Hand-over after the visit to the castings finisher.

They need a floor-mounted six-axis industrial robot arm. It will fetch castings, press them against belt grinders and set them down. Today two men do this with a hoist.

**Work**
- 120 kg on the tool flange, gripper included. Its centre of mass lies up to 150 mm ahead of the flange and 100 mm off its axis.
- Reach of 2,600 mm from the base's turning axis to the flange face.
- Stations stand all round, so the base's turn may leave no dead sector.
- At least 90°/s on the three main axes and 120°/s on the three wrist axes.
- Repeatability within ±0.5 mm.

**Site**
- Grinding grit and dust, two shifts.
- The foot may take 1.8 x 1.5 m of an existing concrete floor. No foundation can be cast.
- The crane lifts 2.5 t, and the arm should go in with its foot in one lift.

**Must fit**
- Tool flange to ISO 9409-1-125-6-M10.
- Our six-axis cabinet, which stands apart and has 200 V servo amplifiers.
- The gripper needs 6 bar air and 24 V signals. An outlet behind the elbow is enough; the customer leads on from there.

**Safety and upkeep**
- Every axis must hold its load when the power fails, and the arm must still know its position afterwards.
- If the control fails, something mechanical must stop the base's turn, even with full load at full speed and reach. The drive is cut in that case.
- Greasing must not need dismantling.

We expect 1,200 a year. It is a mid-priced product: buyers compare prices, but a breakdown costs them more. The maker is a heavy-machinery builder. It can hob gears but can't grind their teeth, and hardening is sent out.

## Design

**What the load asks of each axis**

The load weighs 120 x 9.81 = 1,177 N. I put the flange 220 mm ahead of the wrist centre, so the load's centre lies up to √(0.37² + 0.10²) = 0.383 m from J4 and J5. The rated torques below are motor stall torque x ratio x 0.85; J6's motor is held to 5.5 N m, to spare its reducer.

| Axis | Load to hold | Rated |
|---|---|---|
| J2, after balancing | about 1,400 N m, estimated | 3,900 N m |
| J3, load alone | 1,177 x 1.83 m = 2,150 N m | 3,900 N m |
| J4, load alone | 1,177 x 0.383 = 450 N m | 870 N m |
| J5, load alone | 450 N m | 640 N m |
| J6 | 1,177 x 0.10 = 118 N m | 380 N m |

J1 lifts nothing. It has to accelerate and stop the arm.

**Reaching far without carrying motors**

1. *Link lengths.* The shoulder stands 200 mm ahead of J1. The lower arm is 1,050 mm long, and the forearm 1,420 mm, set 260 mm above the elbow. With J2 at 75° the reach is 200 + 1,014 + 1,444 + 220 = 2,878 mm.

2. *J3 drive at the shoulder.* A motor and reducer at the elbow would be the simplest. They weigh 38 + 62 = 100 kg and would add 100 x 9.81 x 1.014 = 1,000 N m to J2. Instead, a 650 mm crank on the shoulder axis moves the elbow's tail through a link rod. The price is that J2 and J3 limit each other: their sum stays between -60° and 65°, so that the parallelogram never folds flat.

3. *Springs for J2.* Payload, forearm and elbow come to about 405 kg. At 75° they ask 405 x 9.81 x 1.014 = 4,030 N m, more than the drive's 3,900, before the arm's own weight. Two spring cans pull from the elbow to pins 265 mm above J2. Each holds two nested springs of 34 N/mm together, compressed by 308 mm at 75°, which gives 10.5 kN. The moment is 2 x 10.5 kN x 0.265 m = 5.6 kN m.

4. *Counterweight for J3.* Two cored iron weights on the crank offset the forearm, so the motor's torque goes mostly to the load.

**Turning all the way round, and stopping**

5. *J1 bearing.* A crossed-roller ring, 710 mm outside, alone guides the turret. The reducer has no main bearings and its carrier floats, so the two don't fight. Its hollow middle takes the cables. A motor on the axis would block them, so it stands 180 mm aside and drives through a 24/96 spur pair. Ratio: 4 x 35.6 = 142.

6. *Trailing stop.* A fixed post always costs its own width in travel. Here a dog on the turret pushes a pin along a slotted rail, and the pin meets its striker at 182°. The usable turn is ±180°. The loaded arm has 3.5 kJ at full reach and speed. A soft steel tube is meant to fold at 45 kN over 90 mm, which takes 4 kJ; it is then renewed.

**Elbow and wrist in grit**

7. *Two stub pins.* One shaft through the elbow would cut off the cables' way. Two flanged pins end 112 mm from the middle and leave 224 mm between them. They run in tapered rollers, preloaded by shims, between lip seals and caps.

8. *Wrist motors near the wrist.* Concentric shafts from behind the elbow would keep cables out of the forearm, but need more gear meshes, and we can't grind teeth. So J4 has its motor behind the elbow, J5 at the forearm's front and J6 in the head. The cables through J4 and J5 become wear parts. J5 uses a bought bevel pair, a spur train and a 41:1 reducer, which divides the gears' play by 41. J6 is driven directly through 81:1.

9. *Cables over J5.* They lie as a clock spring round a drum, so they bend and don't twist. A split seal shuts the drum.
10. *Work holder.* One M16 screw holds it to an adapter on the flange. At full offset the load turns it with 118 N m. The screw's friction has little margin against that, and a holder that turns can work the screw loose and drop with its casting. So two hardened 12 mm diamond pins, 18.5 mm off the axis, lock it. Each bears 118 / (2 x 0.0185) = 3.2 kN, or 117 MPa on its land of 2 x 13.7 mm; the aluminium yields at about 240. That is at rest: J6 can speed up and brake with 960 N m at its peak, which would be 950 MPa if the pins took it all, and the grinder pushes too. So the pins' seats have to be worked out for both, and may need steel bushes. The grease cap in the flange sits 1 mm clear of the screw's head; 2 mm further out, the two would overlap by 1 mm.

**Materials and processes at 1,200 a year**

- *Sand castings, 18 patterns.* Welded boxes would need jigs and stress relief for each unit; this volume pays for patterns. Turret, lower arm, crank, rod, elbow housing, J1 table, motor plates and head are ductile iron. Base and counterweights are grey iron. Forearm, wrist housing, slim arm and J5's gear cover are A356 aluminium, to spare J3; so are J1's gear case and the two covers behind the elbow. Draft is 1.2°, with 3 mm of stock on machined faces and 4 mm on the table.
- *Gears, seven made.* 42CrMo4, tempered to 30 HRC, hobbed last and nitrided outside. No quench follows the cutting, so none warps the teeth. J1's pinion sees 64 N m / 0.036 m = 1.8 kN on 26 mm of face.
- *Pins and shafts.* Turned 42CrMo4, ground where bearings sit.
- *Sheet covers, connector panel, stop rail, shims.* Laser-cut. The floor plate is flame-cut.
- *Bought.* Six servo motors with brakes and pulse coders, six cycloidal reducers, bearings, seals, sockets and clamps.

**Supply and service**

- Three sockets on the base's rear panel carry motor power, wrist power with the brakes, and signals. The bundle rises through J1's pipe, 78 mm clear at its liners, and twists over 0.7 m: 180 / 0.7 = 257° a metre.
- Air and a 12-pin socket come out at the elbow's tail.
- Four D cells on the turret keep the coders' counts.
- Grease nipples and outlets are reached from outside; one of J4's nipples lies under a screw plug.

**Order of assembly**

1. Bolt the base to its plate; fit stop, J1 reducer and roller ring.
2. Add table, J1 wheel, gear case, cable pipe, turret and J1 motor with its pinion.
3. Lower the arm between the cheeks; fit the J2 reducer, plate and motor. Bring in the crank from behind and do the same for J3.
4. Hang the elbow housing. Back each inner ring with an anvil while its pin is pressed in, then fit the caps from inside. Pin the rod; bolt on the weights.
5. Fit forearm and J4 drive, then the balancers, held compressed by a split sleeve.
6. Lay the harness and close the panel.
7. Build the wrist on a bench, plug it in through the hatch and bolt it on. Grease and master the axes.

**Check against the brief**

- Payload: met in the torque sums above; to be proved by a load test.
- Pressing on the belts: not shown. The brief gives no force, so ask the buyer; J5 has 640 - 450 = 190 N m left for it and the head.
- Reach: met, 2,878 mm.
- No dead sector: met, ±180°.
- Speed: to be tested at full reach and offset. The gearing allows 100 to 110°/s on the main axes and 150 to 210°/s on the wrist, but J3 and J5 are tight: at 90°/s J3's motor has the power for about 2,430 N m against 2,150 from the load, and at 120°/s J5's for about 490 against 450, before the head's own weight. Work out both in full first; an axis that falls short needs a stronger motor.
- Repeatability: to be tested.
- Foot: met, 1,570 x 1,340 mm, on eight M20 bonded anchors. Their pull in a stop at full reach has to be worked out, and their hold in this floor is to be tested.
- One lift: not met yet. The mass allows it by estimate, 1,600 + 530 = 2,130 kg. An eighth more on the arm still gives 2,330 kg. Weigh the first. But the crane has nothing to hold: the turret has threads for transport brackets, and the brackets, the arm's pose for lifting and the slings' way past it are still to be worked out and proved under load.
- Flange, air and signals: met, with six M10 on 125 mm, an 8 mm hose and eight cores.
- Cabinet: its 200 V suits the motors. Whether its amplifiers give J1 to J3 27 A each, J4 11 A, and J5 and J6 6.4 A each is still to be asked.
- Holding and position after a power cut: provided by brakes and cells; to be tested. The brakes' torque isn't specified yet: J3's needs at least 2,150 / 153 = 14 N m.
- Mechanical stop: not met with this tube, and to be tested with a stronger one. The tube must fold at 3.5 kJ / 90 mm = 39 kN or more. The 45 kN I count on is 310 MPa on its section, well above S235's yield: at 235 MPa its 145 mm² bear only 34 kN. And that is its first peak: as it folds on, Alexander's formula gives a mean of 6 x 235 MPa x 2 mm x √(23 mm x 2 mm) = 19 kN. A tube that takes the full 4 kJ in folding, within the 90 mm, must be in before release, and rail, stop pin and dogs must bear its higher first peak. By the same formula a 4 mm wall gives a mean of 52 kN, which takes 4 kJ over 77 mm; but whether so thick a tube folds that far or bends sideways, only a crush test shows. Its first peak is at least 264 mm² x 235 MPa = 62 kN. The dog pushes the pin 42 mm above the tube's middle, so 2.6 kN m then tilt the pin against its 10 mm flange. Tube, pin and rail have to be worked out together.
- Grit: to be tested.
- Two shifts: the life of reducers, bearings, springs and cables has yet to be worked out from the duty.
- Greasing: met.
- Tooth grinding: none needed on made gears.
- Price: not costed.

**Weak spots I must watch or must mend**

- J4, J5, J6 and, with J2 far forward, J3 downward have no mechanical end stop, only the controller's limits. This stays open: they need stops, or safety-rated limits in the cabinet.
- J1's stiffest cable bears 270° a metre against 257, so the bundle is a wear part. An overrun to about 194° twists it to 277, so it must be checked afterwards.
- The turret's diamond pin takes up about ±0.16 mm of hole error against ±0.16 expected. That leaves no margin: the holes must be placed closer, or the pin's lands made narrower.
- The counterweights and the wrist housing are the castings most likely to hide shrinkage. Section the first ones.
- J1's mechanical stop, the seats of the work holder's pins and the transport brackets must be worked out before release. The model still has the weak stop tube, and no brackets.

design.py (build123d, millimetres) builds the pieces and their assembly, and ends with product, the parts list, where each made piece names the folder of its shop programs. Its other words: bodies: what moves as one, the first standing still; joins: how the copies of a body hold; joints: a tree, each at 0 in the pose drawn; stops: copies that meet at the end of a range; loops: pins that close a linkage; couples: gears, screws, belts and cables; followers: pushed along until they touch; springs: their two ends; order: each copy with the way it comes from, and how far; show: about six seconds of the product at work; stands: false if it is held, hung or bolted down; mounted: what a wall, door or bench holds; pushed: stays until it is moved on; yearly: how many are made in a year; spec: the ratings, loads, sizes and flows of such a product; drives: what moves each axis; tools: tool points with their payload; harnesses: wires and cables with their ends, holds and runs, cut to length. Part 1 of 5:

FILE: design.py
"""Six-axis handling robot, 120 kg: parallelogram arm with counterweight and twin spring balancers.

Each casting is drawn in the frame of its link: x forward, y to the robot's left, z up with the arm upright and the forearm level.
Round pieces are drawn about their own z axis, at the heights that they have along their joint's axis.
"""
import math
from collections import namedtuple
from functools import cache

from build123d import *


# ---------------------------------------------------------------- skeleton
SHOULDER_X, SHOULDER_Z = 200, 1120      # J2 from J1 and from the mounting face
ARM = 1050                              # J2 to the elbow; also the link rod
CRANK = 650                             # J2 to the rod; also the elbow's tail
RISE = 260                              # elbow to the forearm's axis
FOREARM = 1420                          # elbow to the wrist centre
FLANGE = 220                            # wrist centre to the flange's face
PIN_RISE, BALANCER_Y = 265, 335         # balancer pins above J2, cans from the middle
POSE = {"J1": 20, "J2": 12.5, "J3": -28, "J4": 103, "J5": 58, "J6": 0}
# J3 counts from the horizon; the controller keeps J2 + J3 between -60 and 65, so that the parallelogram stays open.
RANGE = {"J1": (-180, 180), "J2": (-65, 75), "J3": (-110, 25), "J4": (-300, 300), "J5": (-130, 130), "J6": (-360, 360)}

# ---------------------------------------------------------------- shop sizes
DRAFT = math.tan(math.radians(1.2))
STOCK = 3                               # on machined faces of castings
PLAY = 0.06                             # a spigot is so much under its bore
TIGHT = 0.04                            # a pressed shaft is so much over its bore
SNUG = 0.012                            # rolling bearings sit so tight, on shafts (k5) and in bores (N7)
LEAD = 0.8                              # lead-in chamfers
PITCH = {4: 0.7, 6: 1, 8: 1.25, 10: 1.5, 12: 1.75, 16: 2, 20: 2.5}
CLEAR = {4: 4.5, 6: 6.6, 8: 9, 10: 11, 12: 13.5, 16: 17.5, 20: 22}
HEAD = {4: 7, 6: 10, 8: 13, 10: 16, 12: 18, 16: 24, 20: 30}       # ISO 4762
HEX_KEY = {4: 3, 6: 5, 8: 6, 10: 8, 12: 10, 16: 14, 20: 17}
KEY = {19: (6, 2.5), 24: (8, 3), 25: (8, 3), 35: (10, 3), 56: (10, 3)}      # DIN 6885: width, height above the shaft
GROOVE = {2: (1.6, 2.8), 2.5: (2.5, 5.6), 3: (2.4, 4)}      # O-ring cord: depth and width of its groove, for a squeeze of 20%; 2.5 is ISO 10766 guide strip
# Diamond pins: diameter, pressed shank, head. The head is PLAY under its hole, and bears on two lands a sixth of the diameter wide
DIAMOND_PINS = {"12x40": (12, 18, 22), "12x30": (12, 15.5, 14.5), "10x20": (10, 10, 10), "6x16": (6, 8, 8)}
PIN_GRIP = {12: 0.024, 10: 0.02, 6: 0.016}      # their shanks are so much over their holes (p6)
HARD_WASHERS = {10: (20, 10.5, 2), 12: (24, 13, 2.5)}       # ISO 7089, 300 HV: outside, bore, thickness
WAYS = {"+X": (1, 0, 0), "-X": (-1, 0, 0), "+Y": (0, 1, 0), "-Y": (0, -1, 0), "+Z": (0, 0, 1), "-Z": (0, 0, -1)}
SIDES = (("-Y", -1), ("+Y", 1))         # right, left
CENTRE = [(0, 0)]


def polar(radius, angle):
    return radius * math.cos(math.radians(angle)), radius * math.sin(math.radians(angle))


def circle_of(diameter, count, start=0):
    return [polar(diameter / 2, start + 360 * k / count) for k in range(count)]


def mirrored(*points):
    return [(u, s * v) for u, v in points for s in (1, -1)]


def corners(u, v):
    return mirrored((u, v), (-u, v))


def oblong(u0, u1, v0, v1, radius=0):
    return [(u0, v0, radius), (u1, v0, radius), (u1, v1, radius), (u0, v1, radius)]


def symmetric(*points):
    """A closed outline from its half with v > 0, given along rising u."""
    return [(u, -v, r) for u, v, r in points] + list(points[::-1])


# A turned piece: (diameter, from, to) along its axis, outside and inside; mouth: the chamfer of its bore.
Round = namedtuple("Round", "outer inner mouth", defaults=[(), LEAD])
Gear = namedtuple("Gear", "module teeth z0 z1")
Bearing = namedtuple("Bearing", "name bore outer width")
ORing = namedtuple("ORing", "inside cord")
Motor = namedtuple("Motor", "name side length cap flange circle screw pilot shaft reach kg ring")
Reducer = namedtuple("Reducer", "name flange body carrier bore levels case_holes case_screw carrier_holes carrier_screw ratio kg case_ring carrier_ring")

# ---------------------------------------------------------------- floor plate and base
PLATE = (1570, 1340, 32)
ANCHORS = corners(695, 580) + mirrored((0, 580)) + [(695, 0), (-695, 0)]
BASE_R, BASE_TOP, BASE_WALL, FOOT = 350, 238, 12, 36
BASE_BOLTS = corners(255, 385) + corners(175, 385)
WELL_R, WELL_FLOOR, WELL_PILOT, DECK = 236, 150, 8, 20  # the reducer's well
BASE_FRONT, BASE_BACK = 372, -420
BASE_BOX = (170, 197)                                   # connector box at the back: half width, top
PANEL = (324, 166, 5)
PANEL_Z = 105
PANEL_SCREWS = corners(151, 72) + mirrored((0, 72))
SOCKET_PITCH = 80                                       # leaves 23 for a finger between the locking levers
SOCKETS = [(k * SOCKET_PITCH - 120, 0) for k in range(3)]
PANEL_AIR, PANEL_GREASE = (110, 30), (110, -10)
EARTH_BLOCK, EARTH_BLOCK_AT = (120, 13, 20), (-56, 49)  # inside the panel, on a strip that is masked from the paint
EARTH_TERMINALS, EARTH_BLOCK_SCREWS = 12, [(-66, 0), (66, 0)]
SUMP_PORT = (-120, -80)                                 # fresh grease enters under the J1 reducer
SOCKET = (36, 82)                                       # cut-out for a size 16 B heavy-duty housing
SOCKET_SCREWS = corners(16, 51.5)

# ---------------------------------------------------------------- J1
RING = (526, 610, 710)                                  # crossed-roller ring: bore, parting, outside
RING_Z = (235, 285)
RING_BOLTS = circle_of(562, 18)
TABLE_R, TABLE_TOP, TABLE_BORE, TABLE_STOCK = 370, 309, 170, 4
RING_PILOT, CARRIER_PILOT = 6, 4                        # the table's two recesses, which centre the reducer's carrier on the ring
FOOT_TOP, FOOT_CIRCLE = 337, 670
FOOT_BOLTS = circle_of(FOOT_CIRCLE, 20)[2:-1]
FRONT_BOLTS, FRONT_BOLT_SEAT = [polar(FOOT_CIRCLE / 2, 12 * k) for k in range(-2, 3)], 296      # sunk in the table, under the column
FOOT_DOWELS = mirrored(polar(FOOT_CIRCLE / 2, 99))
CARRIER_DOWELS, CASE_DOWELS = [polar(130, 105)], mirrored(polar(184, 75))
DOG_ANGLES, DOG_THICK, DOG_SEAT, DOG_R = (-24, 24), 25, 282, 385
DOG = symmetric((358, 75, 0), (402, 75, 6), (402, 27, 10), (450, 18, 6))
DOG_SCREWS = [(DOG_R, 52 * k) for k in (-1, 0, 1)]
# Trailing stop behind the base: from 150 degrees a dog pushes the pin along its slot, and at 182 degrees the pin meets a striker
STOP_R, STOP_TRAVEL, STOP_SLOT, STOP_D = 435, 31.5, 32.8, 32
STOP_FLOAT = 1.25                                       # play above and below the rail, for the thickest plate and its paint
RAIL_Z, RAIL_WIDTH = (215, 240), 88
RAIL_FOOT, RAIL_BOSS, RAIL_ANGLES = 376, 32, (-53, -21, -7, 7, 21, 53)      # radius of its screws, size of their bosses, degrees from the back
RAIL_SCREWS = [polar(RAIL_FOOT, 180 + angle) for angle in RAIL_ANGLES]
STOP_PIN = Round([(76, RAIL_Z[0] - STOP_FLOAT - 10, RAIL_Z[0] - STOP_FLOAT), (STOP_D, RAIL_Z[0] - STOP_FLOAT, 276), (20, 276, 308)])
STOP_SLEEVE = Round([(76, RAIL_Z[1] + STOP_FLOAT, 252), (44, 252, RING_Z[1])], [(STOP_D + 0.1, RAIL_Z[1] + STOP_FLOAT, 276), (21, 276, RING_Z[1])])
# In an overrun the striker folds a soft tube, which is then renewed. The loaded arm has 3.5 kJ at full reach and speed; this tube is too weak, as its mean of 19 kN takes only 1.7 kJ over 90 mm.
CRUSH_TUBE = (25, 2, 130)                               # outside, wall, length
CRUSH_SLANT, CRUSH_SLOT, CRUSH_WALL = 6, 38, 44         # it lies on the chord of the pin's way, in a slot with room for the folds, against the rail's end
STRIKER = Round([(CRUSH_TUBE[0], -20, 0), (20.6, 0, 8)])
J1_WHEEL, J1_PINION = Gear(3, 96, 368, 394), Gear(3, 24, 48, 80)
J1_OFFSET, J1_MOTOR_ANGLE, J1_SEAT = 180, 226, 445
J1_WHEEL_SCREWS = circle_of(130, 8)
CASE_R, CASE_FOOT, CASE_TOP = 167, 16, 422
CASE_SCREWS = mirrored(*(polar(184, a) for a in (45, 100, 153)))
J1_PIPE = Round([(100, 134, 430)], [(90, 134, 430)])
J1_LINER = Round([(90.2, -40, 0), (93, 0, 12)], [(78, -40, 12)], 3)     # in each end of the pipe
J1_SEAL = Bearing("NBR lip seal 100x120x10", 100, 120, 10)
J1_WHEEL_BLANK = Round([(294, 368, 394)], [(150, 368, 372), (108, 372, 394)])
J1_PINION_BLANK = Round([(78, 48, 80)], [(35, 48, 80)])

# ---------------------------------------------------------------- turret
DRUM_R, TURRET_WALL = 297, 15
CHEEK_IN, CHEEK_OUT, HOOD_OUT = 135, 235, 290
CHEEK_R, RECESS_R, HOOD_R = 220, 198, 240
TURRET_BACK, SHELF = -20, 965
COLUMN = [(470, 330, 405), (600, 336, 411), (720, 350, 425), (820, 372, 447), (900, 398, 470), (975, 428, 494)]       # z, front at the corners, front in the middle
SIDE_PAD, SIDE_PAD_Y, SIDE_PAD_AT = (160, 160), 251, (170, 800)
PAD_SCREWS = [(55, 62), (55, -62), (-58, 62)]           # these only blank the threads for the user's equipment
GUARD_SCREWS = [(-58, -5), (-58, -62)]
GUARD = (36, 92, 100, 200, 3)                           # flange, stand-off, wing, height, sheet
BATTERY_WINDOW = 88
BATTERY_SCREWS = corners(54, 54)
LEAD_HOLE, LEAD_HOLE_AT = 44, (50, 845)                 # for the left motor's leads
CAM_ANGLES = (40, 140)                                  # threads for switch cams or transport brackets
CAM_SCREWS = mirrored(polar(219, 12))
BUFFER_AT, BUFFER_TILT, BUFFER = (438, 0, 949), 25, (56, 22)
BUFFER_PAD = (76, 3)                                    # its raised seat on the shelf
# Ledges for the buffers that meet the lower arm at J2 = -66 and the crank at J3 = 26: seat, tilt, length, depth, from y, to y
LEDGES = [((-43, -78, 1031), 36, 107, 38, -200, -46), ((12, 75, 793), -33, 64, 44, 30, 228)]
CLAMP_LUG = (-18, 18, 776, 838, 27, 45)                 # on the crank's ledge, holds the harness on the J1 axis: x, z and y from and to
CORNER_PAD = (275, 346, 472, 535, 243)                  # at the column's lower front corners: x from and to, z from and to, y
CHEEK_TAPS = [(2, 908), (2, 962)]                       # at the right cheek's rear edge, for the user's cable bracket
MOTOR_SEAT = 255
GREASE_WAYS, GREASE_WAY_D = circle_of(200, 3), 10       # through a shoulder reducer: grease enters at the link, and leaves at the motor plate
MOTOR_PLATE = (382, 228, 296)                           # diameter, top of its rim, diameter of its boss

# ---------------------------------------------------------------- lower arm, crank, rod
HUB_R, ARM_WALL, FORK_IN, FORK_OUT = 190, 12, 150, 226
ARM_ROWS = [(0, -190, 190, 127, 16), (100, -178, 182, 127, 18), (200, -156, 166, 128, 22), (300, -134, 152, 136, 28),       # z, back, front, half width, corner
            (400, -114, 143, 160, 36), (500, -102, 139, 185, 42), (600, -98, 136, 197, 44), (700, -97, 132, 204, 42),
            (800, -96, 125, 211, 38), (890, -95, 115, 217, 32), (970, -95, 103, 221, 24), (ARM, -95, 95, 223, 18)]
HUB_WEB, HUB_ROOM_R = (-95, -52), 172
NOTCH = [(260, 925, 0), (260, 1260, 0), (-260, 1260, 0), (-260, 600, 0), (-50, 600, 0), (40, 925, 0)]
# Seat and tilt of the buffers that meet the crank and the elbow's tail just beyond the two limits of J2 + J3
LINK_PADS = [((-141, 75, 363), -126), ((-123, 108, 567), -73)]
CRANK_Y, CRANK_EAR = (55, 94), (-30, 4)
CRANK_OUTLINE = [(150, -135, 140), (150, 190, 140), (-400, 20, 200), (-560, 85, 60), (-790, 85, 50), (-790, -60, 60), (-670, -200, 50), (-400, -200, 300)]
CRANK_END = [(-490, -196, 30), (-490, 30, 40), (-560, 82, 60), (-786, 82, 48), (-786, -58, 58), (-668, -196, 48)]
CRANK_WEB = [(-492, -194, 20), (-492, -150, 20), (-655, -150, 30), (-715, -80, 20), (-745, -103, 14), (-667, -194, 46)]     # joins the ear to the plate
WEIGHT_Y, WEIGHT_STEP = 325, -228                       # the right can passes outside the step
WEIGHT_BLOCK = [(-612, -118, 60), (-484, 15, 40), (-484, 130, 40), (-700, 238, 40), (-800, 215, 50), (-835, 90, 60), (-835, -50, 60), (-715, -145, 50)]
WEIGHT_BULGE = [(-622, -100, 50), (-524, 5, 30), (-750, 135, 40), (-820, 95, 40), (-820, -43, 50), (-715, -127, 50)]
LEFT_WEIGHT = [(-485, -203, 30), (-485, -66, 25), (-680, -66, 50), (-722, -10, 50), (-722, 135, 25), (-790, 135, 30), (-838, 90, 40), (-838, -45, 50), (-680, -203, 40)]
WEIGHT_WALL, WEIGHT_FLOOR = 42, 22                      # cored to the mass that J3 needs; the crank covers the cores' mouths
RIGHT_WEIGHT_BOLTS = [(-522, 6), (-585, -60), (-672, -113)]
LEFT_WEIGHT_BOLTS = [(-530, -130), (-620, -160), (-764, 10)]
WEIGHT_TAPS = [(-800, 50), (-800, -12)]
ROD_Y, ROD_HALF, ROD_EYE, ROD_DEPTH = (CRANK_EAR[1] + CRANK_Y[0]) / 2, 23, 50, 76
ROD_SEAT = (ROD_Y - 24, ROD_Y + 24)                     # the faces of the rod's bearings
ROD_PIN = Round([(35, -29, ROD_SEAT[1]), (45 - PLAY, ROD_SEAT[1], 109), (110, 109, 121)])
ROD_PIN_SCREWS = circle_of(84, 6)
ROD_SLEEVE = Round([(45 - PLAY, -30, ROD_SEAT[0])], [(35 + PLAY, -30, ROD_SEAT[0])])
SHIM = 1                                                # under each elbow pin, picked to preload the tapered rollers
ELBOW_PIN = Round([(60 + SNUG, 112, 135), (70 - PLAY, 135, FORK_OUT + SHIM), (150, FORK_OUT + SHIM, 242), (48, 242, 320), (30, 320, 349)])
ELBOW_PIN_SCREWS = circle_of(116, 6)
WASHERS = {"End washer": (42, 10, 5), "Eye washer": (56, 10, 5), "Gear washer": (34, 8, 4)}        # diameter, screw, thickness

# ---------------------------------------------------------------- balancers: z along the can, from its upper pin
BALANCER_PIN = Round([(40.07, 242, 290), (72, 290, 316), (38, 316, 320), (30, 320, 349)])
EYE_REACH, EYE_THICK = 70, 28
EYE = symmetric((-46, 24, 4), (-24, 46, 4), (30, 46, 4), (EYE_REACH, 22, 4))
CAN_THREAD = (194, 2)
CAN_TUBE = Round([(203, -697, -92)], [(190, -697, -124), (194, -124, -92)])
CAN_CAP = Round([(194, -114, -92), (203, -92, -80), (56, -80, -EYE_REACH)], [(22, -114, -EYE_REACH)])
CAN_FLOOR = Round([(203, -705, -697), (189.8, -697, -685)], [(36, -705, -685)])
CAN_BUSH = Round([(36.08, -699.5, -685), (44, -685, -675)], [(28.15, -699.5, -675)])
WIPER = Bearing("NBR rod wiper 28x36x5, steel-cased", 28, 36, 5)
PISTON_ROD = Round([(20, 40, EYE_REACH), (28, EYE_REACH, 605), (20, 605, 647)])             # z from the lower pin
SPRING_DISC = Round([(98, 605, 611), (188, 611, 625)], [(20.5, 605, 625)])
AIR_HOLES, AIR_HOLE_D = circle_of(66, 6), 16            # let the air pass the disc
GUIDE_RING, GUIDE_RING_AT = ORing(184.7, 2.5), 618      # carries the disc in the honed and greased tube, with 0.3 of play
SPRINGS = {"Outer spring": (18, 180, 10), "Inner spring": (12, 125, 16)}                    # wire, outside, coils
SPRING_FREE = 590

# ---------------------------------------------------------------- elbow housing and J4
BEAM_Y, BEAM_WALL, NECK_Y = 115, 13, 146
BEAM = [(112, 200, 12), (112, 70, 60), (62, -80, 70), (-60, -80, 70), (-110, -45, 60), (-330, -45, 200), (-560, -72, 200), (-716, -72, 66), (-716, 68, 14), (-560, 68, 60), (-330, 155, 80), (-90, 155, 14), (-90, 200, 12)]
BARREL_R, BARREL_X = 148, (-110, 115)
BARREL_PADS, BARREL_PAD_HALF = (-62, 78), 72
TAIL_TAPS = [(-300, 30), (-300, 100), (-420, 25), (-420, 90)]
TYPE_PAD = (-270, 18, 97, 138)                          # raised seats of the type plates: x from and to, z from and to
BEAM_PLUG, TAIL_PAD = (-208, 36), -572                  # on the left side: a plugged boss, and the step ahead of the rod pin
TAIL_BOX = (-698, -590, 66, 183)                        # from, to, half height, outer face
TAIL_LID, TAIL_LID_SCREWS = (104, 128, 2), corners(41, 53)
TAIL_BOX_SCREWS = mirrored((-574, 44))
ELBOW_SEAL, ELBOW_CAP = Bearing("NBR lip seal 70x95x10", 70, 95, 10), 85       # on the two sides of each tapered roller bearing
CAP_LEAD = 1.5                                          # cast lead-in at the inner mouth of each cap's seat
J4_OFFSET, J4_SEAT, J4_COVER_RIM, J4_PILOT = 90, 275, 200, 110
J4_WHEEL, J4_PINION = Gear(2, 63, 218, 240), Gear(2, 27, 34, 59)
J4_WHEEL_BLANK = Round([(130, 218, 240)], [(56, 218, 240)])
J4_PINION_BLANK = Round([(58, 34, 59)], [(24, 34, 59)])
J4_PIPE = Round([(42, 24, 273)], [(36, 24, 273)])
J4_SEAL = Bearing("NBR lip seal 42x55x7", 42, 55, 7)
J4_BUSH = Bearing("sintered bronze bush 42x50x12", 42, 50, 12)      # carries the pipe's rear end
J4_LINER = Round([(36.1, -45, 0)], [(30, -45, 0)], 1.5)     # in each end of the pipe

# ---------------------------------------------------------------- forearm and wrist
TUBE_R, TUBE_WALL, WRIST_JOINT = 110, 11, 830
WRIST_BOLTS, WRIST_DOWELS = corners(93, 89), corners(98, 54)[::3]
FOREARM_PAD_Y = 116
COLLAR_LUG = (22, 155)                                  # above and below the forearm's collar: half width, reach
FOREARM_TAPS = mirrored((240, 43), (420, 43), (555, 43), (690, 43))
HATCH, HATCH_X, HATCH_GASKET = (172, 104, 3), 802, 2
HAND_HOLE = (734, 802, 34)                              # under the hatch: from, to, half height
HATCH_SCREWS = corners(76, 42)
BOX_Z, BOX_FRONT, SLIM_FROM = 108, 1185, 904
BOX_PAD = (1075, 1145, -45, 45)                         # above and below the wrist's box: x and y from and to
SLIM_Y, SLIM_R = (102, 160), 97
SLIM_BOLTS = mirrored((1050, 78), (1130, 50))
SLIM_WINDOW = oblong(925, 1000, -32, 32, 14)            # cable way from the box into the slim arm
SLIM_TAIL_BOLTS = mirrored((975, 80))
# A plate carries the trunnion's bearing, and the J6 cables are coiled and clamped on it in the open; the slim arm then goes over both
SIDE_PLATE = (912, 91.5, 12)                            # rear end, half height, thickness
SIDE_PLATE_SCREWS = [(1030, -18), (1155, -18)]          # hold it until the slim arm's bolts pass through it
SLIM_SCREWS = mirrored((1225, 85), (1350, 85)) + [(FOREARM + 85, 0)]      # draw the slim arm onto it from the fork's inside
GEAR_CASE_Y, GEAR_FLOOR, GEAR_COVER_Y = (-150, -98), -118, -177
GEAR_CASE = symmetric((992, 92, 24), (1150, 152, 120), (1300, 170, 300), (1576, 170, 122))
GEAR_COVER_SCREWS = mirrored((1010, 72), (1155, 136), (1340, 156), (1480, 153), (1549, 92))
GEAR_COVER_DOWELS = [(1410, 158), (1007, -36)]
GEAR_COVER_PLUGS, PLUG_SINK = [(1040, 0), (1410, 90), (1410, -90)], 2
GEAR_COVER_JACKS = mirrored((1135, 129))                # threads that push the cover off its sealant
BEVEL_X, COUNTER_X = 1100, 1259                         # a bevel pair and a spur train with an idler lead to the J5 reducer
BEVEL = (2.5, 16, 40, 16)                               # module, teeth, teeth, face
CROSS_PINION, COUNTER_WHEEL, J5_WHEEL = Gear(2, 38, 145, 161), Gear(2, 121, 146, 160), Gear(2, 40, 145, 161)
J5_WHEEL_BLANK = Round([(84, 145, 161)], [(25, 145, 161)])
COUNTER_WHEEL_BLANK = Round([(246, 146, 160)], [(25, 146, 160)])
COUNTER_SHAFT = Round([(17 + SNUG, 104, 116), (24, 116, 138), (38, 138, 146), (25 + TIGHT, 146, 160.7), (17 + SNUG, 160.7, 172.5)])      # 0.3 of end float
CROSS_SHAFT = Round([(25, 23, 126), (32, 126, 145), (80, 145, 161)])
CROSS_SPACER = Round([(32, 77, 111)], [(25.2, 77, 111)])
CROSS_KEY = (44, 28)                                    # middle, length
CARTRIDGE = Round([(76, 62, 84), (112 - PLAY, 84, 116), (140, 116, 126)], [(52 - SNUG, 62, 77), (45, 77, 111), (52 - SNUG, 111, 126)])  # holds the cross shaft's bearings
CARTRIDGE_SCREWS = circle_of(127, 4, 45)
QUILL_NOSE, QUILL_NIP = 210, 0.05                       # z from the wrist joint; the bearing stands so far proud, and the retainer clamps its outer ring
QUILL = Round([(176 - PLAY, -5, 18), (84 - PLAY, 18, QUILL_NOSE - QUILL_NIP)], [(95, -5, 0), (50, 0, 196), (62 - SNUG, 196, QUILL_NOSE - QUILL_NIP)])
RETAINER, RETAINER_SCREWS = (83, 55, 2), circle_of(72, 6)       # outside, bore, thickness
CIRCLIP = (33, 1.5, 4)                                  # DIN 471 35: groove, thickness, width; behind the bearing's inner ring
SHANK_GAP = 2                                           # between the bevel pinion's shank and the motor's shaft
QUILL_SCREWS, QUILL_LEAD_HOLE = circle_of(158, 4, 45), (24, 69)
QUILL_RING, QUILL_RING_AT = ORing(79, 3), 184
DRUM_BORE = 70
CABLE_DRUM = Round([(76.15, 100, 115), (84, 115, 148)], [(66, 100, 102), (DRUM_BORE, 102, 148)])        # on the head's trunnion
DRUM_SEAL, DRUM_LEADS = (102, 109), {"power": (-11, 5.4), "coder": (11, 5.1)}       # shuts the drum against grit: from, to; place and bore for each lead
DRUM_EXIT, DRUM_LEVEL = 42, 134                         # where the J6 cables are tied to it: degrees, height
HEAD_R, HEAD_FACE, HEAD_Y, HEAD_TUNNEL = 95, 122, (-80, 98), 55
HEAD_CHEEKS = (107, 78)                                 # radii to which the head's cheeks flare, at the gear case and at the slim arm
J6_PLATE = Round([(150 - PLAY, 118, HEAD_FACE), (190, HEAD_FACE, 136)], [(95, 118, 130), (148, 130, 136)])
# ISO 9409-1-125-6-M10
TOOL_FLANGE = Round([(160, 183, FLANGE)], [(116, 183, 186), (40, 186, 212), (80, 212, FLANGE)])
TOOL_SCREWS, TOOL_DOWEL = circle_of(125, 6, 30), [(62.5, 0)]
FLANGE_DOWELS = mirrored((0, 45))                       # into the J6 carrier
ADAPTER = Round([(80 - PLAY, 214, FLANGE), (150, FLANGE, 236)], [(17.5, 214, 232), (56, 232, 236)])
MANDREL = Round([(56 - PLAY, 232, 300), (44, 300, 370), (30, 370, 430)])
MANDREL_PINS = mirrored((0, 18.5))                      # lock it against turning on its one screw
POSTS = {"Long cable post": 240, "Short cable post": 54}
POST_D, POST_STUD, POST_EYE = 16, 14, 10                # the long post takes its clamp crosswise, so far from the tip
CLAMPS = {"Main clamp": (33, 90), "Arm clamp": (25, 90), "Forearm clamp": (18, 0), "Lead clamp": (14, 90), "Wrist clamp": (9, 90)}     # bore, bearing of the lock
CLAMP_FOOT, CLAMP_BAND, CLAMP_STUD = 8, 3, 9

# ---------------------------------------------------------------- bought units, their insides
MAIN_MOTOR = Motor("AC servo motor 200 V 27 A, 30 N m to 1400 rpm, 4.5 kW to 3000 rpm, with brake, thermal protector and pulse coder", 190, 435, 55, 20, 200, 12, 114.3, 35, 79, 38, ORing(120, 3))
J4_MOTOR = Motor("AC servo motor 200 V 11 A, 12 N m to 1400 rpm, 1.8 kW to 3000 rpm, with brake, thermal protector and pulse coder", 146, 385, 50, 14, 165, 10, 110, 24, 58, 17, ORing(114, 3))
WRIST_MOTOR = Motor("AC servo motor 200 V 6.4 A, 7 N m to 1600 rpm, 1.2 kW to 3000 rpm, with brake, thermal protector and pulse coder", 100, 312, 70, 10, 115, 8, 95, 19, 40, 7.5, None)
# The reducers are built to the robot maker's drawing, with lip seals. All but that of J1 have their own main bearings, which alone carry
# lower arm, crank and flange; the J1 carrier floats in its case and hangs on the table, which the roller ring alone guides.
# Levels along the axis: output face, end of the case, the two faces of its flange, other end of the case, back of the carrier
J1_REDUCER = Reducer("hollow cycloidal reducer 3100 N m, ratio 35.6, component set without main bearings", 440, 380, 330, 152, (-CARRIER_PILOT, 12, 100, 135, 135, 130),
                     circle_of(412, 16), 12, circle_of(260, 12), 16, 35.6, 80, ORing(380, 3), ORing(295, 3))
SHOULDER_REDUCER = Reducer("cycloidal reducer 4400 N m, ratio 153", 370, 320, 264, 52, (90, 100, 175, 203, 212, 200), circle_of(345, 16, 11.25), 12,
                           [polar(106, a + b) for a in (60, 180, 300) for b in (-18, 0, 18)], 16, 153, 62, ORing(315, 3), ORing(240, 3))
J4_REDUCER = Reducer("hollow cycloidal reducer 980 N m, ratio 36.75", 250, 204, 170, 64, (45, 55, 110, 135, 143, 135),
                     [polar(114, a) for a in range(-120, 121, 30)], 10, circle_of(140, 9, 20), 10, 36.75, 19, ORing(199, 3), ORing(155, 2))
J5_REDUCER = Reducer("cycloidal reducer 780 N m, ratio 41", 222, 180, 132, 32, (77, 82, 116, 134, 134, 134),
                     circle_of(202, 16, 11.25), 8, circle_of(92, 9), 10, 41, 9.5, ORing(175, 3), ORing(112, 2))
J6_REDUCER = Reducer("cycloidal reducer 410 N m, ratio 81", 190, 148, 116, 32, (0, 5, 30, 50, 55, 46),
                     mirrored(*(polar(85, a) for a in (36, 72, 108, 144))), 8, circle_of(98, 6), 8, 81, 7, ORing(152, 2), ORing(58, 2))
ROD_BEARING = Bearing("sealed double-row tapered roller bearing 35x68x48", 35, 68, 48)
ELBOW_BEARING = Bearing("tapered roller bearing 32012 X 60x95x23", 60, 95, 23)
EYE_BEARING = Bearing("spherical plain bearing GEM 30 ES-2RS 30x47x30", 30, 47, 30)
J4_BEARING = Bearing("ball bearing 61840-2RS/C3 200x250x24", 200, 250, 24)
QUILL_BEARING = Bearing("ball bearing 6007-2RS 35x62x14", 35, 62, 14)
CROSS_BEARING = Bearing("ball bearing 6205-2RS 25x52x15", 25, 52, 15)
COUNTER_BEARING = Bearing("cylindrical roller bearing NJ203 17x40x12", 17, 40, 12)
COUNTER_RACE = (22.1, 25, 32.4, 2.75)                   # it comes apart: inner raceway, the inner ring's one rib, bore of the outer ring's two, width of a rib
TRUNNION_BEARING = Bearing("ball bearing 6818-2RS 90x115x13", 90, 115, 13)


# ================================================================ shapes that many pieces share
def face(way, level, u=0, v=0):
    """A frame that looks along way, at that coordinate of its axis; u and v are the other two coordinates, in the order x, y, z."""
    origin = {"X": (level, u, v), "Y": (u, level, v), "Z": (u, v, level)}[way[1]]
    return Plane(origin, x_dir=(0, 1, 0) if way[1] == "X" else (1, 0, 0), z_dir=WAYS[way]).location


def up(z):
    return Pos(0, 0, z)


def down(z):
    return Pos(0, 0, z) * Rot(180, 0, 0)


def spun(angle):
    return Rot(0, 0, angle)


def outline(points, inset=0, least=0):
    """A closed wire through corners (u, v, radius), drawn inset inside them."""
    spots = [Vector(p[0], p[1]) for p in points]
    hand = math.copysign(1, sum(a.cross(b).Z for a, b in zip(spots, spots[1:] + spots[:1])))
    knees = []
    for k, here in enumerate(spots):
        come, go = (here - spots[k - 1]).normalized(), (spots[(k + 1) % len(spots)] - here).normalized()
        turn = math.atan2(come.cross(go).Z, come.dot(go))
        convex = math.copysign(1, turn * hand)
        radius = max(points[k][2] - convex * inset, least) if points[k][2:] and points[k][2] else 0
        knees.append((here + (go - come).normalized() * (convex * inset / math.cos(turn / 2)), come, go, abs(turn) / 2, radius * math.tan(abs(turn) / 2)))
    bends = []
    for k, (here, come, go, half, run) in enumerate(knees):
        room = min((other[0] - here).length / (run + other[4] + 1e-9) for other in (knees[k - 1], knees[(k + 1) % len(knees)]))
        run *= 1 if room > 1 - 1e-6 else 0.96 * room        # two radii share a short side
        bends.append((here - come * run, here + (go - come).normalized() * run * math.tan(half / 2), here + go * run))
    edges = []
    for (start, middle, end), following in zip(bends, bends[1:] + bends[:1]):
        if (end - start).length > 1e-6:
            edges.append(Edge.make_three_point_arc(start, middle, end))
        if (following[0] - end).length > 1e-6:
            edges.append(Edge.make_line(end, following[0]))
    return Wire(edges)


def sketch_at(axis, level):
    return face({"X": "+X", "Y": "-Y", "Z": "+Z"}[axis], level)


def prism(points, low, high, axis="Y", inset=0):
    """An outline extruded square along an axis."""
    return Solid.extrude(sketch_at(axis, low) * Face(outline(points, inset, 2)), Vector(WAYS["+" + axis]) * (high - low))


def slab(points, low, high, edge=(0, 0), parting=0, axis="Y", inset=0):
    """An outline extruded with draft, away from the parting; edge: the radii round its low and its high face."""
    widest = min(max(parting, low), high)
    levels = sorted({low, widest, high})
    solid = Solid.make_loft([sketch_at(axis, w) * outline(points, inset + DRAFT * abs(w - widest), max(edge) + 2) for w in levels], True)
    for radius, end in zip(edge, (0, -1)):
        if radius:
            solid = solid.fillet(radius, solid.faces().sort_by(getattr(Axis, axis))[end].edges())
    return solid


def revolved(points, at=Location()):
    """Corners (r, z, radius) revolved about the z axis of a frame."""
    return Solid.revolve(at * (Plane.XZ * Face(outline(points))), 360, at.z_axis)


def rod(diameter, low, high, at=Location()):
    return Solid.make_cylinder(diameter / 2, high - low, Plane(at * up(low)))


def tube(outer, inner, low, high, at=Location()):
    return revolved(oblong(inner / 2, outer / 2, low, high), at)


def boss(diameter, height, at, edge=3):
    """A drafted round boss whose top lies in the frame."""
    return revolved([(0, 0), (diameter / 2, 0, edge), (diameter / 2 + 2 * DRAFT * height, -height), (0, -height)], at)


def blend(builder, shape, radius):
    """Adds a cast shape to a part, with a fillet where the two meet."""
    whole = builder.part + shape
    add(whole.fillet(radius, new_edges(builder.part, shape, combined=whole)), mode=Mode.REPLACE)


def contour(steps, hand, lead=LEAD):
    """The line (r, z) along turned steps, with a lead-in on every edge that stands out; hand: 1 outside, -1 inside."""
    line = []
    for k, (diameter, low, high) in enumerate(steps):
        for z, way, other in ((low, 1, k - 1), (high, -1, k + 1)):
            drop = hand * (diameter - steps[other][0]) / 2 if 0 <= other < len(steps) else 2 * lead
            r = diameter / 2
            line += [(r - hand * lead, z), (r, z + way * lead)][::way] if drop >= 2 * lead and high - low > 2 * lead else [(r, z)]
    return line


def half_section(piece):
    inside = contour(piece.inner, -1, piece.mouth) if piece.inner else [(0, piece.outer[0][1]), (0, piece.outer[-1][2])]
    return Plane.XZ * Face(Wire.make_polygon(contour(piece.outer, 1) + inside[::-1]))


BACKLASH = 0.03


def tooth_gaps(gear):
    """The ring that a 20 degree hob takes off a blank; a tooth stands on +x."""
    pitch_r = gear.module * gear.teeth / 2
    base_r, root_r, tip_r = pitch_r * math.cos(math.radians(20)), pitch_r - 1.25 * gear.module, pitch_r + 1.1 * gear.module

    def half_angle(r):
        involute = [math.tan(a) - a for a in (math.radians(20), math.acos(min(base_r / r, 1)))]
        return math.degrees((math.pi / 2 - BACKLASH) / gear.teeth + involute[0] - involute[1])

    foot_r, edges = max(base_r, root_r), []
    for k in range(gear.teeth):
        middle, following = 360 * k / gear.teeth, 360 * (k + 1) / gear.teeth
        for s in (-1, 1):
            edges.append(Edge.make_three_point_arc(*(polar(r, middle + s * half_angle(r)) for r in (foot_r, pitch_r, tip_r))))
            if foot_r > root_r:
                edges.append(Edge.make_line(*(polar(r, middle + s * half_angle(r)) for r in (root_r, foot_r))))
        edges.append(Edge.make_line(*(polar(tip_r, middle + s * half_angle(tip_r)) for s in (-1, 1))))
        edges.append(Edge.make_line(polar(root_r, middle + half_angle(root_r)), polar(root_r, following - half_angle(root_r))))
    return up(gear.z0) * Face(Wire.make_circle(tip_r + 2), [Wire(edges)])


def face_groove(ring, at):
    """An O-ring's groove in a face; the frame looks out of it."""
    (depth, width), middle = GROOVE[ring.cord], ring.inside + ring.cord
    return tube(middle + width, middle - width, -depth, 0, at)


def spigot_groove(ring, level):
    width = GROOVE[ring.cord][1]
    return tube(ring.inside + 2 * ring.cord, ring.inside, level - width / 2, level + width / 2)


def keyway(shaft, low, high):
    width, height = KEY[shaft]
    return prism(oblong(0, shaft / 2 + height + 0.3, -width / 2, width / 2), low, high, "Z")


def key(shaft, middle, length):
    """A round-ended key on the +x side of a shaft along z."""
    width, height = KEY[shaft]
    return prism(oblong(-width / 2, width / 2, middle - length / 2, middle + length / 2, width / 2), shaft / 2 - 4, shaft / 2 + height, "X")


# ================================================================ machined features
# at looks toward the tool. A hole starts at its frame; a seat or a flat has its floor there and is depth high.
Cut = namedtuple("Cut", "kind at size depth inner")


def drilled(at, points, diameter, depth):
    return [Cut("drill", at * Pos(*p), diameter, depth, 0) for p in points]


def reamed(at, points, diameter, depth):
    return [Cut("ream", at * Pos(*p), diameter, depth, 0) for p in points]


def tapped(at, points, thread, depth):
    return [Cut("tap", at * Pos(*p), thread, depth, thread - PITCH[thread]) for p in points]


def bored(at, diameter, height, cored=0):
    """A bore that fits, with a lead-in; cored: the diameter that is open before the cut."""
    return [Cut("bore", at, diameter, height, cored)]


def seated(at, diameter, height, cored):
    """A bore that fits, behind a wider one that leads into it."""
    return [Cut("seat", at, diameter, height, cored)]


def spotted(at, diameter, height=STOCK, cored=0, points=CENTRE):
    """Round faces and counterbores."""
    return [Cut("spot", at * Pos(*p), diameter, height, cored) for p in points]


def flat(at, length, width, height=STOCK):
    return [Cut("flat", at, (length, width), height, 0)]


def grease_ports(ports, wall):
    """The threads of a nipple and of an outlet plug, through a wall."""
    return tapped(ports[0], CENTRE, 10, wall + 3) + tapped(ports[1], CENTRE, 12, wall + 4)


def grease_inlet(at, diameter, depth):
    """A nipple's thread, and the drilling that goes on from it."""
    return tapped(at, CENTRE, 10, 9) + drilled(at, CENTRE, diameter, depth)


def zero_mark(at):
    """One of two dimples that line up at an axis's zero and so tell the motor's turn for mastering"""
    return drilled(at, CENTRE, 3, 2)


def tap_drill_depth(cut):
    return cut.depth + 2 * PITCH[cut.size]


def cutter(cut):
    if cut.kind == "flat":
        length, width = cut.size
        return cut.at * prism(oblong(-length / 2, length / 2, -width / 2, width / 2, 10), 0, cut.depth + 1, "Z")
    r = cut.size / 2
    if cut.kind in ("spot", "seat"):
        return rod(cut.size, 0, cut.depth + 1, cut.at)
    if cut.kind == "bore":
        return revolved([(0, 0), (r, 0), (r, cut.depth - LEAD), (r + LEAD + 0.2, cut.depth + 0.2), (0, cut.depth + 0.2)], cut.at)
    if cut.kind == "tap":
        core, deep = cut.inner / 2, tap_drill_depth(cut)
        return revolved([(0, 1), (r, 1), (r, -cut.depth), (core, -cut.depth), (core, -deep), (0, -deep - 0.6 * core)], cut.at)
    return revolved([(0, 1), (r, 1), (r, -cut.depth), (0, -cut.depth - 0.6 * r)], cut.at)


def machined(blank, cuts):
    """A blank with its faces, then its bores, then its holes."""
    with BuildPart() as piece:
        add(blank)
        for kinds in (("flat",), ("spot", "seat"), ("bore",), ("drill", "ream", "tap")):
            if tools := [cutter(cut) for cut in cuts if cut.kind in kinds]:
                add(tools, mode=Mode.SUBTRACT)
    return piece.part


def turned(sizes, cuts=(), gear=None, keyed=0, keyseat=None, relief=None, groove=None):
    """A revolved piece with its holes, teeth and keyway; relief: the pitch of a thread on its first step, which runs out in a groove."""
    with BuildPart() as piece:
        revolve(half_section(sizes), Axis.Z)
        if cuts:
            add([cutter(cut) for cut in cuts], mode=Mode.SUBTRACT)
        if relief:
            diameter, _, end = sizes.outer[0]
            add(tube(diameter + 1, diameter - 1.5 * relief, end - 2 * relief, end), mode=Mode.SUBTRACT)
        if groove:
            add(spigot_groove(*groove), mode=Mode.SUBTRACT)
        if keyed:
            add(keyway(keyed, gear.z0, gear.z1), mode=Mode.SUBTRACT)
        if keyseat:
            add(key(25, *keyseat), mode=Mode.SUBTRACT)
        if gear:
            extrude(tooth_gaps(gear), gear.z1 - gear.z0, dir=(0, 0, 1), mode=Mode.SUBTRACT)
    return piece.part


def motor_holes(motor):
    return circle_of(motor.circle, 4, 45)


# ================================================================ floor plate, base and J1
PLATE_CUTS = drilled(up(0), ANCHORS, 22, PLATE[2]) + tapped(up(0), BASE_BOLTS, 20, PLATE[2] + 5)


def make_floor_plate():
    with BuildPart() as plate:
        with BuildSketch():
            RectangleRounded(*PLATE[:2], 10)
        extrude(amount=-PLATE[2])
    return machined(plate.part, PLATE_CUTS)


@cache
def base_skin():
    top, floor = BASE_TOP + STOCK, WELL_FLOOR + STOCK
    with BuildPart() as base:
        add(revolved([(0, -STOCK), (BASE_R + 5, -STOCK), (BASE_R, top, 8), (0, top)], spun(45)))
        for s in (1, -1):
            blend(base, slab(oblong(s * 140, s * 295, -425, 425, 35), -STOCK, FOOT, (0, 6), -STOCK, "Z"), 5)       # feet
            add(slab(oblong(s * 205, s * 227, -345, 345, 8), -STOCK, 190, (0, 4), -STOCK, "Z"))        # ribs
        blend(base, slab(oblong(200, BASE_FRONT, -150, 150, 20), -STOCK, 225, (0, 8), -STOCK, "Z"), 5)             # front pad
        blend(base, slab(oblong(BASE_BACK - 5.8, -200, -BASE_BOX[0], BASE_BOX[0], 5), -STOCK, BASE_BOX[1], (0, 3), -STOCK, "Z"), 5)
        for angle in RAIL_ANGLES:
            boss_plan = oblong(BASE_R - 10, RAIL_FOOT + RAIL_BOSS / 2, -RAIL_BOSS / 2, RAIL_BOSS / 2, 11)
            add(spun(180 + angle) * slab(boss_plan, -STOCK, RAIL_Z[0] + STOCK, parting=-STOCK, axis="Z", inset=-DRAFT * RAIL_Z[0]))
        pilot, step = J1_REDUCER.flange / 2 - STOCK, WELL_FLOOR + WELL_PILOT
        add(revolved([(0, floor), (pilot - 3, floor, 3), (pilot, step), (WELL_R - 4, step, 5), (WELL_R, top + 1), (0, top + 1)]), mode=Mode.SUBTRACT)
        add(revolved([(70, floor + 1), (74, floor - 7, 3), (180, floor - 7, 3), (184, floor + 1)]), mode=Mode.SUBTRACT)
    return base.part


@cache
def base_room():
    wall_r, under = BASE_R - BASE_WALL, WELL_FLOOR - DECK
    with BuildPart() as room:
        add(revolved([(0, -40), (wall_r - 20, -40), (wall_r - 20, 18, 4), (wall_r + 4, 18, 8), (wall_r, BASE_TOP - DECK - 4, 12),
                      (WELL_R + BASE_WALL, BASE_TOP - DECK - 4, 12), (WELL_R + BASE_WALL, under, 20), (48, under, 3), (48, 190), (0, 190)], spun(45)))
        add(prism(oblong(28 - BASE_BOX[0], BASE_BOX[0] - 28, PANEL_Z - 60, PANEL_Z + 60, 12), BASE_BACK - 50, -280, "X"))
        add(prism(oblong(14 - BASE_BOX[0], BASE_BOX[0] - 14, 20, BASE_BOX[1] - 14, 15), BASE_BACK + 20, -280, "X"))
        add(prism(oblong(-128, 128, 20, 200, 15), 280, BASE_FRONT - 26, "X"))
    return room.part


PANEL_FACE = face("-X", BASE_BACK, 0, PANEL_Z)
BASE_POST = down(WELL_FLOOR - DECK) * Pos(-208, 26)
SUMP = down(WELL_FLOOR - DECK) * Pos(*SUMP_PORT)
EARTH_STUD = face("-X", -WELL_R - BASE_WALL, 0, 152)    # its face is masked from the paint
BASE_CUTS = (
    flat(down(0) * Pos(-25, 0), 850, 880)
    + spotted(up(BASE_TOP), 2 * BASE_R + 10, 2 * STOCK, 2 * WELL_R - 10)
    + bored(up(RING_Z[0]), RING[1], BASE_TOP - RING_Z[0], 2 * WELL_R - 10)
    + spotted(up(WELL_FLOOR), J1_REDUCER.flange - 30, cored=90) + bored(up(WELL_FLOOR), J1_REDUCER.flange, WELL_PILOT, J1_REDUCER.flange - 40)
    + bored(up(J1_PIPE.outer[0][1]), 100 + PLAY, WELL_FLOOR - J1_PIPE.outer[0][1], 94)
    + flat(PANEL_FACE, 2 * BASE_BOX[0] + 30, 240, 6)
    + drilled(up(FOOT), BASE_BOLTS, CLEAR[20], FOOT)
    + tapped(up(RING_Z[0]), RING_BOLTS, 12, DECK + 5)
    + tapped(up(WELL_FLOOR), J1_REDUCER.case_holes, 12, DECK + 4)
    + tapped(PANEL_FACE, PANEL_SCREWS, 6, 13)
    + tapped(face("+X", BASE_FRONT - 2, 0, 105), [(0, 0)], 20, 30)
    + tapped(face("+X", BASE_FRONT - 3, 0, 190), [(-100, 0), (100, 0)], 16, 30)
    + spotted(up(RAIL_Z[0]), 47, points=RAIL_SCREWS)
    + tapped(up(RAIL_Z[0]), RAIL_SCREWS, 12, 24)
    + tapped(SUMP, CENTRE, 12, DECK)
    + zero_mark(face("+X", BASE_FRONT - 4.4, 0, 210))
    + tapped(EARTH_STUD, CENTRE, 6, 11)
    + tapped(BASE_POST, CENTRE, 10, DECK + 3))


def make_base():
    return machined(base_skin() - base_room(), BASE_CUTS)


PANEL_CUTS = ([cut for place in SOCKETS for cut in tapped(up(PANEL[2]) * Pos(*place), SOCKET_SCREWS, 4, PANEL[2] + 2)]
              + tapped(up(PANEL[2]) * Pos(*EARTH_BLOCK_AT), EARTH_BLOCK_SCREWS, 4, PANEL[2] + 2) + tapped(up(PANEL[2]), [PANEL_AIR, PANEL_GREASE], 12, PANEL[2] + 4))


def panel_blank():
    with BuildPart() as panel:
        with BuildSketch():
            RectangleRounded(*PANEL[:2], 8)
            with Locations(SOCKETS):
                RectangleRounded(*SOCKET, 3, mode=Mode.SUBTRACT)
            with Locations(PANEL_SCREWS):
                Circle(CLEAR[6] / 2, mode=Mode.SUBTRACT)
        extrude(amount=PANEL[2])
    return panel.part


def make_connector_panel():
    return machined(panel_blank(), PANEL_CUTS)


TABLE_THICK = TABLE_TOP - RING_Z[1]

TABLE_CUTS = (
    flat(Pos(12, 0, TABLE_TOP), 2 * TABLE_R + 44, 2 * TABLE_R + 16, TABLE_STOCK)
    + bored(down(RING_Z[1]), RING[2], RING_PILOT, RING[1] - 10)
    + bored(down(RING_Z[1] + CARRIER_PILOT), J1_REDUCER.carrier, CARRIER_PILOT, TABLE_BORE)
    + spotted(down(DOG_SEAT), 170, points=[polar(DOG_R, angle) for angle in DOG_ANGLES])
    + drilled(up(TABLE_TOP), FOOT_BOLTS + J1_REDUCER.carrier_holes, CLEAR[16], TABLE_THICK + 1)
    + spotted(up(FRONT_BOLT_SEAT), 20, TABLE_TOP - FRONT_BOLT_SEAT, points=FRONT_BOLTS) + drilled(up(FRONT_BOLT_SEAT), FRONT_BOLTS, CLEAR[12], 12)
    + reamed(up(TABLE_TOP), FOOT_DOWELS + CARRIER_DOWELS, 12, TABLE_THICK + 1)
    + zero_mark(face("+X", TABLE_R - 0.4, 0, RING_Z[1] + 6))
    + reamed(up(TABLE_TOP) * spun(J1_MOTOR_ANGLE), CASE_DOWELS, 6, 9)
    + tapped(up(TABLE_TOP) * spun(J1_MOTOR_ANGLE), CASE_SCREWS, 10, TABLE_THICK + 3)
    + [cut for angle in DOG_ANGLES for cut in drilled(up(TABLE_TOP) * spun(angle), DOG_SCREWS, CLEAR[16], TABLE_TOP - DOG_SEAT + 1)])


@cache
def table_skin():
    top, under, rim, seat = TABLE_TOP + TABLE_STOCK, RING_Z[1], RING_Z[1] - RING_PILOT, RING_Z[1] - TABLE_STOCK
    inner, outer = RING[1] / 2, RING[2] / 2 - TABLE_STOCK
    with BuildPart() as table:
        add(revolved([(TABLE_BORE / 2, top), (TABLE_R, top), (TABLE_R - 0.7, rim, 2), (outer, rim), (outer - 4, seat), (inner, seat), (inner - 8, under),
                      (TABLE_BORE / 2 + 1, under)], spun(180)))
        for angle in DOG_ANGLES:
            add(spun(angle) * slab(oblong(TABLE_R - 16, DOG[1][0], -70, 70, 12), rim, top, parting=top, axis="Z"))
    return table.part


def make_j1_table():
    return machined(table_skin(), TABLE_CUTS)


DOG_CUTS = tapped(up(DOG_THICK), DOG_SCREWS, 16, DOG_THICK + 4)


def dog_blank():
    return prism(DOG, 0, DOG_THICK, "Z")


def make_stop_dog():
    return machined(dog_blank(), DOG_CUTS)


SLOT_ENDS = [spun(180 + s * STOP_TRAVEL) * Pos(STOP_R, 0) * spun(s * (90 + CRUSH_SLANT)) for s in (1, -1)]      # x along the crush tube
CRUSH_START = STOP_D / 2 - STRIKER.outer[0][1]
CRUSH_SEATS = [end * face("+X", CRUSH_START, 0, sum(RAIL_Z) / 2) for end in SLOT_ENDS]
RAIL_END = up(CRUSH_TUBE[2] + CRUSH_WALL)
RAIL_CUTS = (drilled(up(RAIL_Z[1]), RAIL_SCREWS, CLEAR[12], RAIL_Z[1] - RAIL_Z[0] + 1)
             + [cut for seat in CRUSH_SEATS for cut in drilled(seat * RAIL_END, CENTRE, CLEAR[10], CRUSH_WALL + 1)])


def rail_arc(radius):
    return Edge.make_three_point_arc(*(polar(radius, 180 + k * STOP_TRAVEL) for k in (-1, 0, 1)))


def rail_blank():
    pocket, rim = CRUSH_START + CRUSH_TUBE[2], rail_arc(STOP_R + RAIL_WIDTH / 2)
    right, left = ([(end * Pos(pocket + CRUSH_WALL, s * y)).position for y in (-RAIL_WIDTH / 2, 2 * RAIL_WIDTH)] for end, s in zip(SLOT_ENDS, (1, -1)))
    with BuildPart() as rail:
        with BuildSketch(Plane.XY.offset(RAIL_Z[0])) as plan:
            add(Face(Wire([rim, *Wire.make_polygon([rim @ 1, *right, *left[::-1], rim @ 0], close=False).edges()])))
            Circle(RAIL_FOOT - RAIL_BOSS / 2, mode=Mode.SUBTRACT)
            fillet(plan.vertices().sort_by(Axis.X)[-4:], 20)
            SlotArc(rail_arc(STOP_R), STOP_SLOT, mode=Mode.SUBTRACT)
            add([end * Face(outline(oblong(2, pocket, -CRUSH_SLOT / 2, CRUSH_SLOT / 2, 5))) for end in SLOT_ENDS], mode=Mode.SUBTRACT)
        extrude(amount=RAIL_Z[1] - RAIL_Z[0])
    return rail.part


def make_stop_rail():
    return machined(rail_blank(), RAIL_CUTS)


def make_stop_pin():
    return turned(STOP_PIN)


def make_stop_sleeve():
    return turned(STOP_SLEEVE)


STRIKER_CUTS = tapped(up(STRIKER.outer[1][2]), CENTRE, 10, 18)


def make_stop_striker():
    return turned(STRIKER, STRIKER_CUTS)


def make_crush_tube():
    outside, wall, length = CRUSH_TUBE
    with BuildPart() as piece:
        with BuildSketch():
            Circle(outside / 2)
            Circle(outside / 2 - wall, mode=Mode.SUBTRACT)
        extrude(amount=length)
    return piece.part


@cache
def j1_gear_case_skin():
    low = TABLE_TOP - STOCK
    with BuildPart() as case:
        add(revolved([(0, low), (199, low), (198, TABLE_TOP + CASE_FOOT, 3), (CASE_R + 2, TABLE_TOP + CASE_FOOT, 4), (CASE_R, CASE_TOP, 14),
                      (76, CASE_TOP, 3), (74, CASE_TOP + 9, 2), (0, CASE_TOP + 9)]))
        blend(case, slab(oblong(J1_OFFSET - 90, J1_OFFSET + 90, -90, 90, 28), low, J1_SEAT + STOCK, (0, 3), low, "Z"), 5)
    return case.part


@cache
def j1_gear_case_room():
    with BuildPart() as room:
        add(revolved([(0, TABLE_TOP - 40), (CASE_R - 9, TABLE_TOP - 40), (CASE_R - 11, CASE_TOP - 11, 8), (53, CASE_TOP - 11), (53, CASE_TOP + 40), (0, CASE_TOP + 40)]))
        add(slab(oblong(J1_OFFSET - 76, J1_OFFSET + 78, -78, 78, 40), TABLE_TOP - 40, J1_SEAT - 24, (0, 6), 0, "Z"))
        add(rod(MAIN_MOTOR.pilot - 2 * STOCK, J1_SEAT - 30, J1_SEAT + 40, Pos(J1_OFFSET, 0)))
    return room.part


J1_PORTS = [Pos(*polar(120, angle), CASE_TOP) for angle in (-70, -100)]      # inlet for the spur pair, and the outlet for all of J1
J1_CASE_CUTS = (
    flat(down(TABLE_TOP) * Pos(35, 0), 490, 410)
    + flat(Pos(J1_OFFSET, 0, J1_SEAT), 190, 190)
    + bored(Pos(J1_OFFSET, 0, J1_SEAT - 25), MAIN_MOTOR.pilot, 25, MAIN_MOTOR.pilot - 2 * STOCK)
    + spotted(up(CASE_TOP + 6), 156, cored=100)
    + bored(up(CASE_TOP - 4), J1_SEAL.outer, J1_SEAL.width, 106)
    + tapped(Pos(J1_OFFSET, 0, J1_SEAT), motor_holes(MAIN_MOTOR), 12, 23)
    + grease_ports(J1_PORTS, 11)
    + reamed(down(TABLE_TOP), CASE_DOWELS, 6, 10)
    + drilled(up(TABLE_TOP + CASE_FOOT), CASE_SCREWS, CLEAR[10], CASE_FOOT))


def make_j1_gear_case():
    return machined(j1_gear_case_skin() - j1_gear_case_room(), J1_CASE_CUTS)


J1_WHEEL_CUTS = drilled(up(J1_WHEEL.z1), J1_WHEEL_SCREWS, CLEAR[8], 24)


def make_j1_wheel():
    return turned(J1_WHEEL_BLANK, J1_WHEEL_CUTS, J1_WHEEL)


def make_j1_pinion():
    return turned(J1_PINION_BLANK, gear=J1_PINION, keyed=MAIN_MOTOR.shaft)


def make_j1_pipe():
    return turned(J1_PIPE)


def make_j1_liner():
    return turned(J1_LINER)


# ================================================================ turret
def shoulder(way, level, rise=0):
    """A frame on the J2 axis, level out from the middle."""
    return face(way, level * WAYS[way][1], SHOULDER_X, SHOULDER_Z + rise)


def column(wall):
    """The turret's column: flat sides and a crowned front that leans out toward the shelf."""
    sections = []
    for z, corner, middle in COLUMN:
        y, back = CHEEK_OUT - wall, TURRET_BACK - 40
        front = Edge.make_three_point_arc((corner - wall, -y), (middle - wall, 0), (corner - wall, y))
        section = Face(Wire([front, *Wire.make_polygon([(corner - wall, y), (back, y), (back, -y), (corner - wall, -y)], close=False).edges()]))
        section = section.fillet_2d(30 - wall, section.vertices().sort_by(Axis.X)[-2:])
        sections.append(up(z + wall * (z == COLUMN[0][0])) * section.outer_wire())
    return Solid.make_loft(sections)


def above_shelf(drop, half):
    """All that lies over the front shelf, which slopes down to the column's edge."""
    x, _, z = BUFFER_AT
    slope = math.tan(math.radians(BUFFER_TILT))
    return prism([(-200, SHELF - drop), (x - (SHELF - z) / slope, SHELF - drop), (x + 100, z - 100 * slope - drop), (x + 100, 1100), (-200, 1100)], -half, half)


BUFFER_SEAT = Pos(*BUFFER_AT) * Rot(0, BUFFER_TILT, 0)
LEDGE_SEATS = [Pos(*seat) * Rot(0, tilt, 0) for seat, tilt, *_ in LEDGES]


def ledges():
    rear, lower = (Pos(x, 0, z) * Rot(0, tilt, 0) * prism(oblong(-32, length - 32, -depth, 0, 4), low, high) for (x, _, z), tilt, length, depth, low, high in LEDGES)
    return [rear, lower + prism(oblong(*CLAMP_LUG[:4], 12), *CLAMP_LUG[4:])]
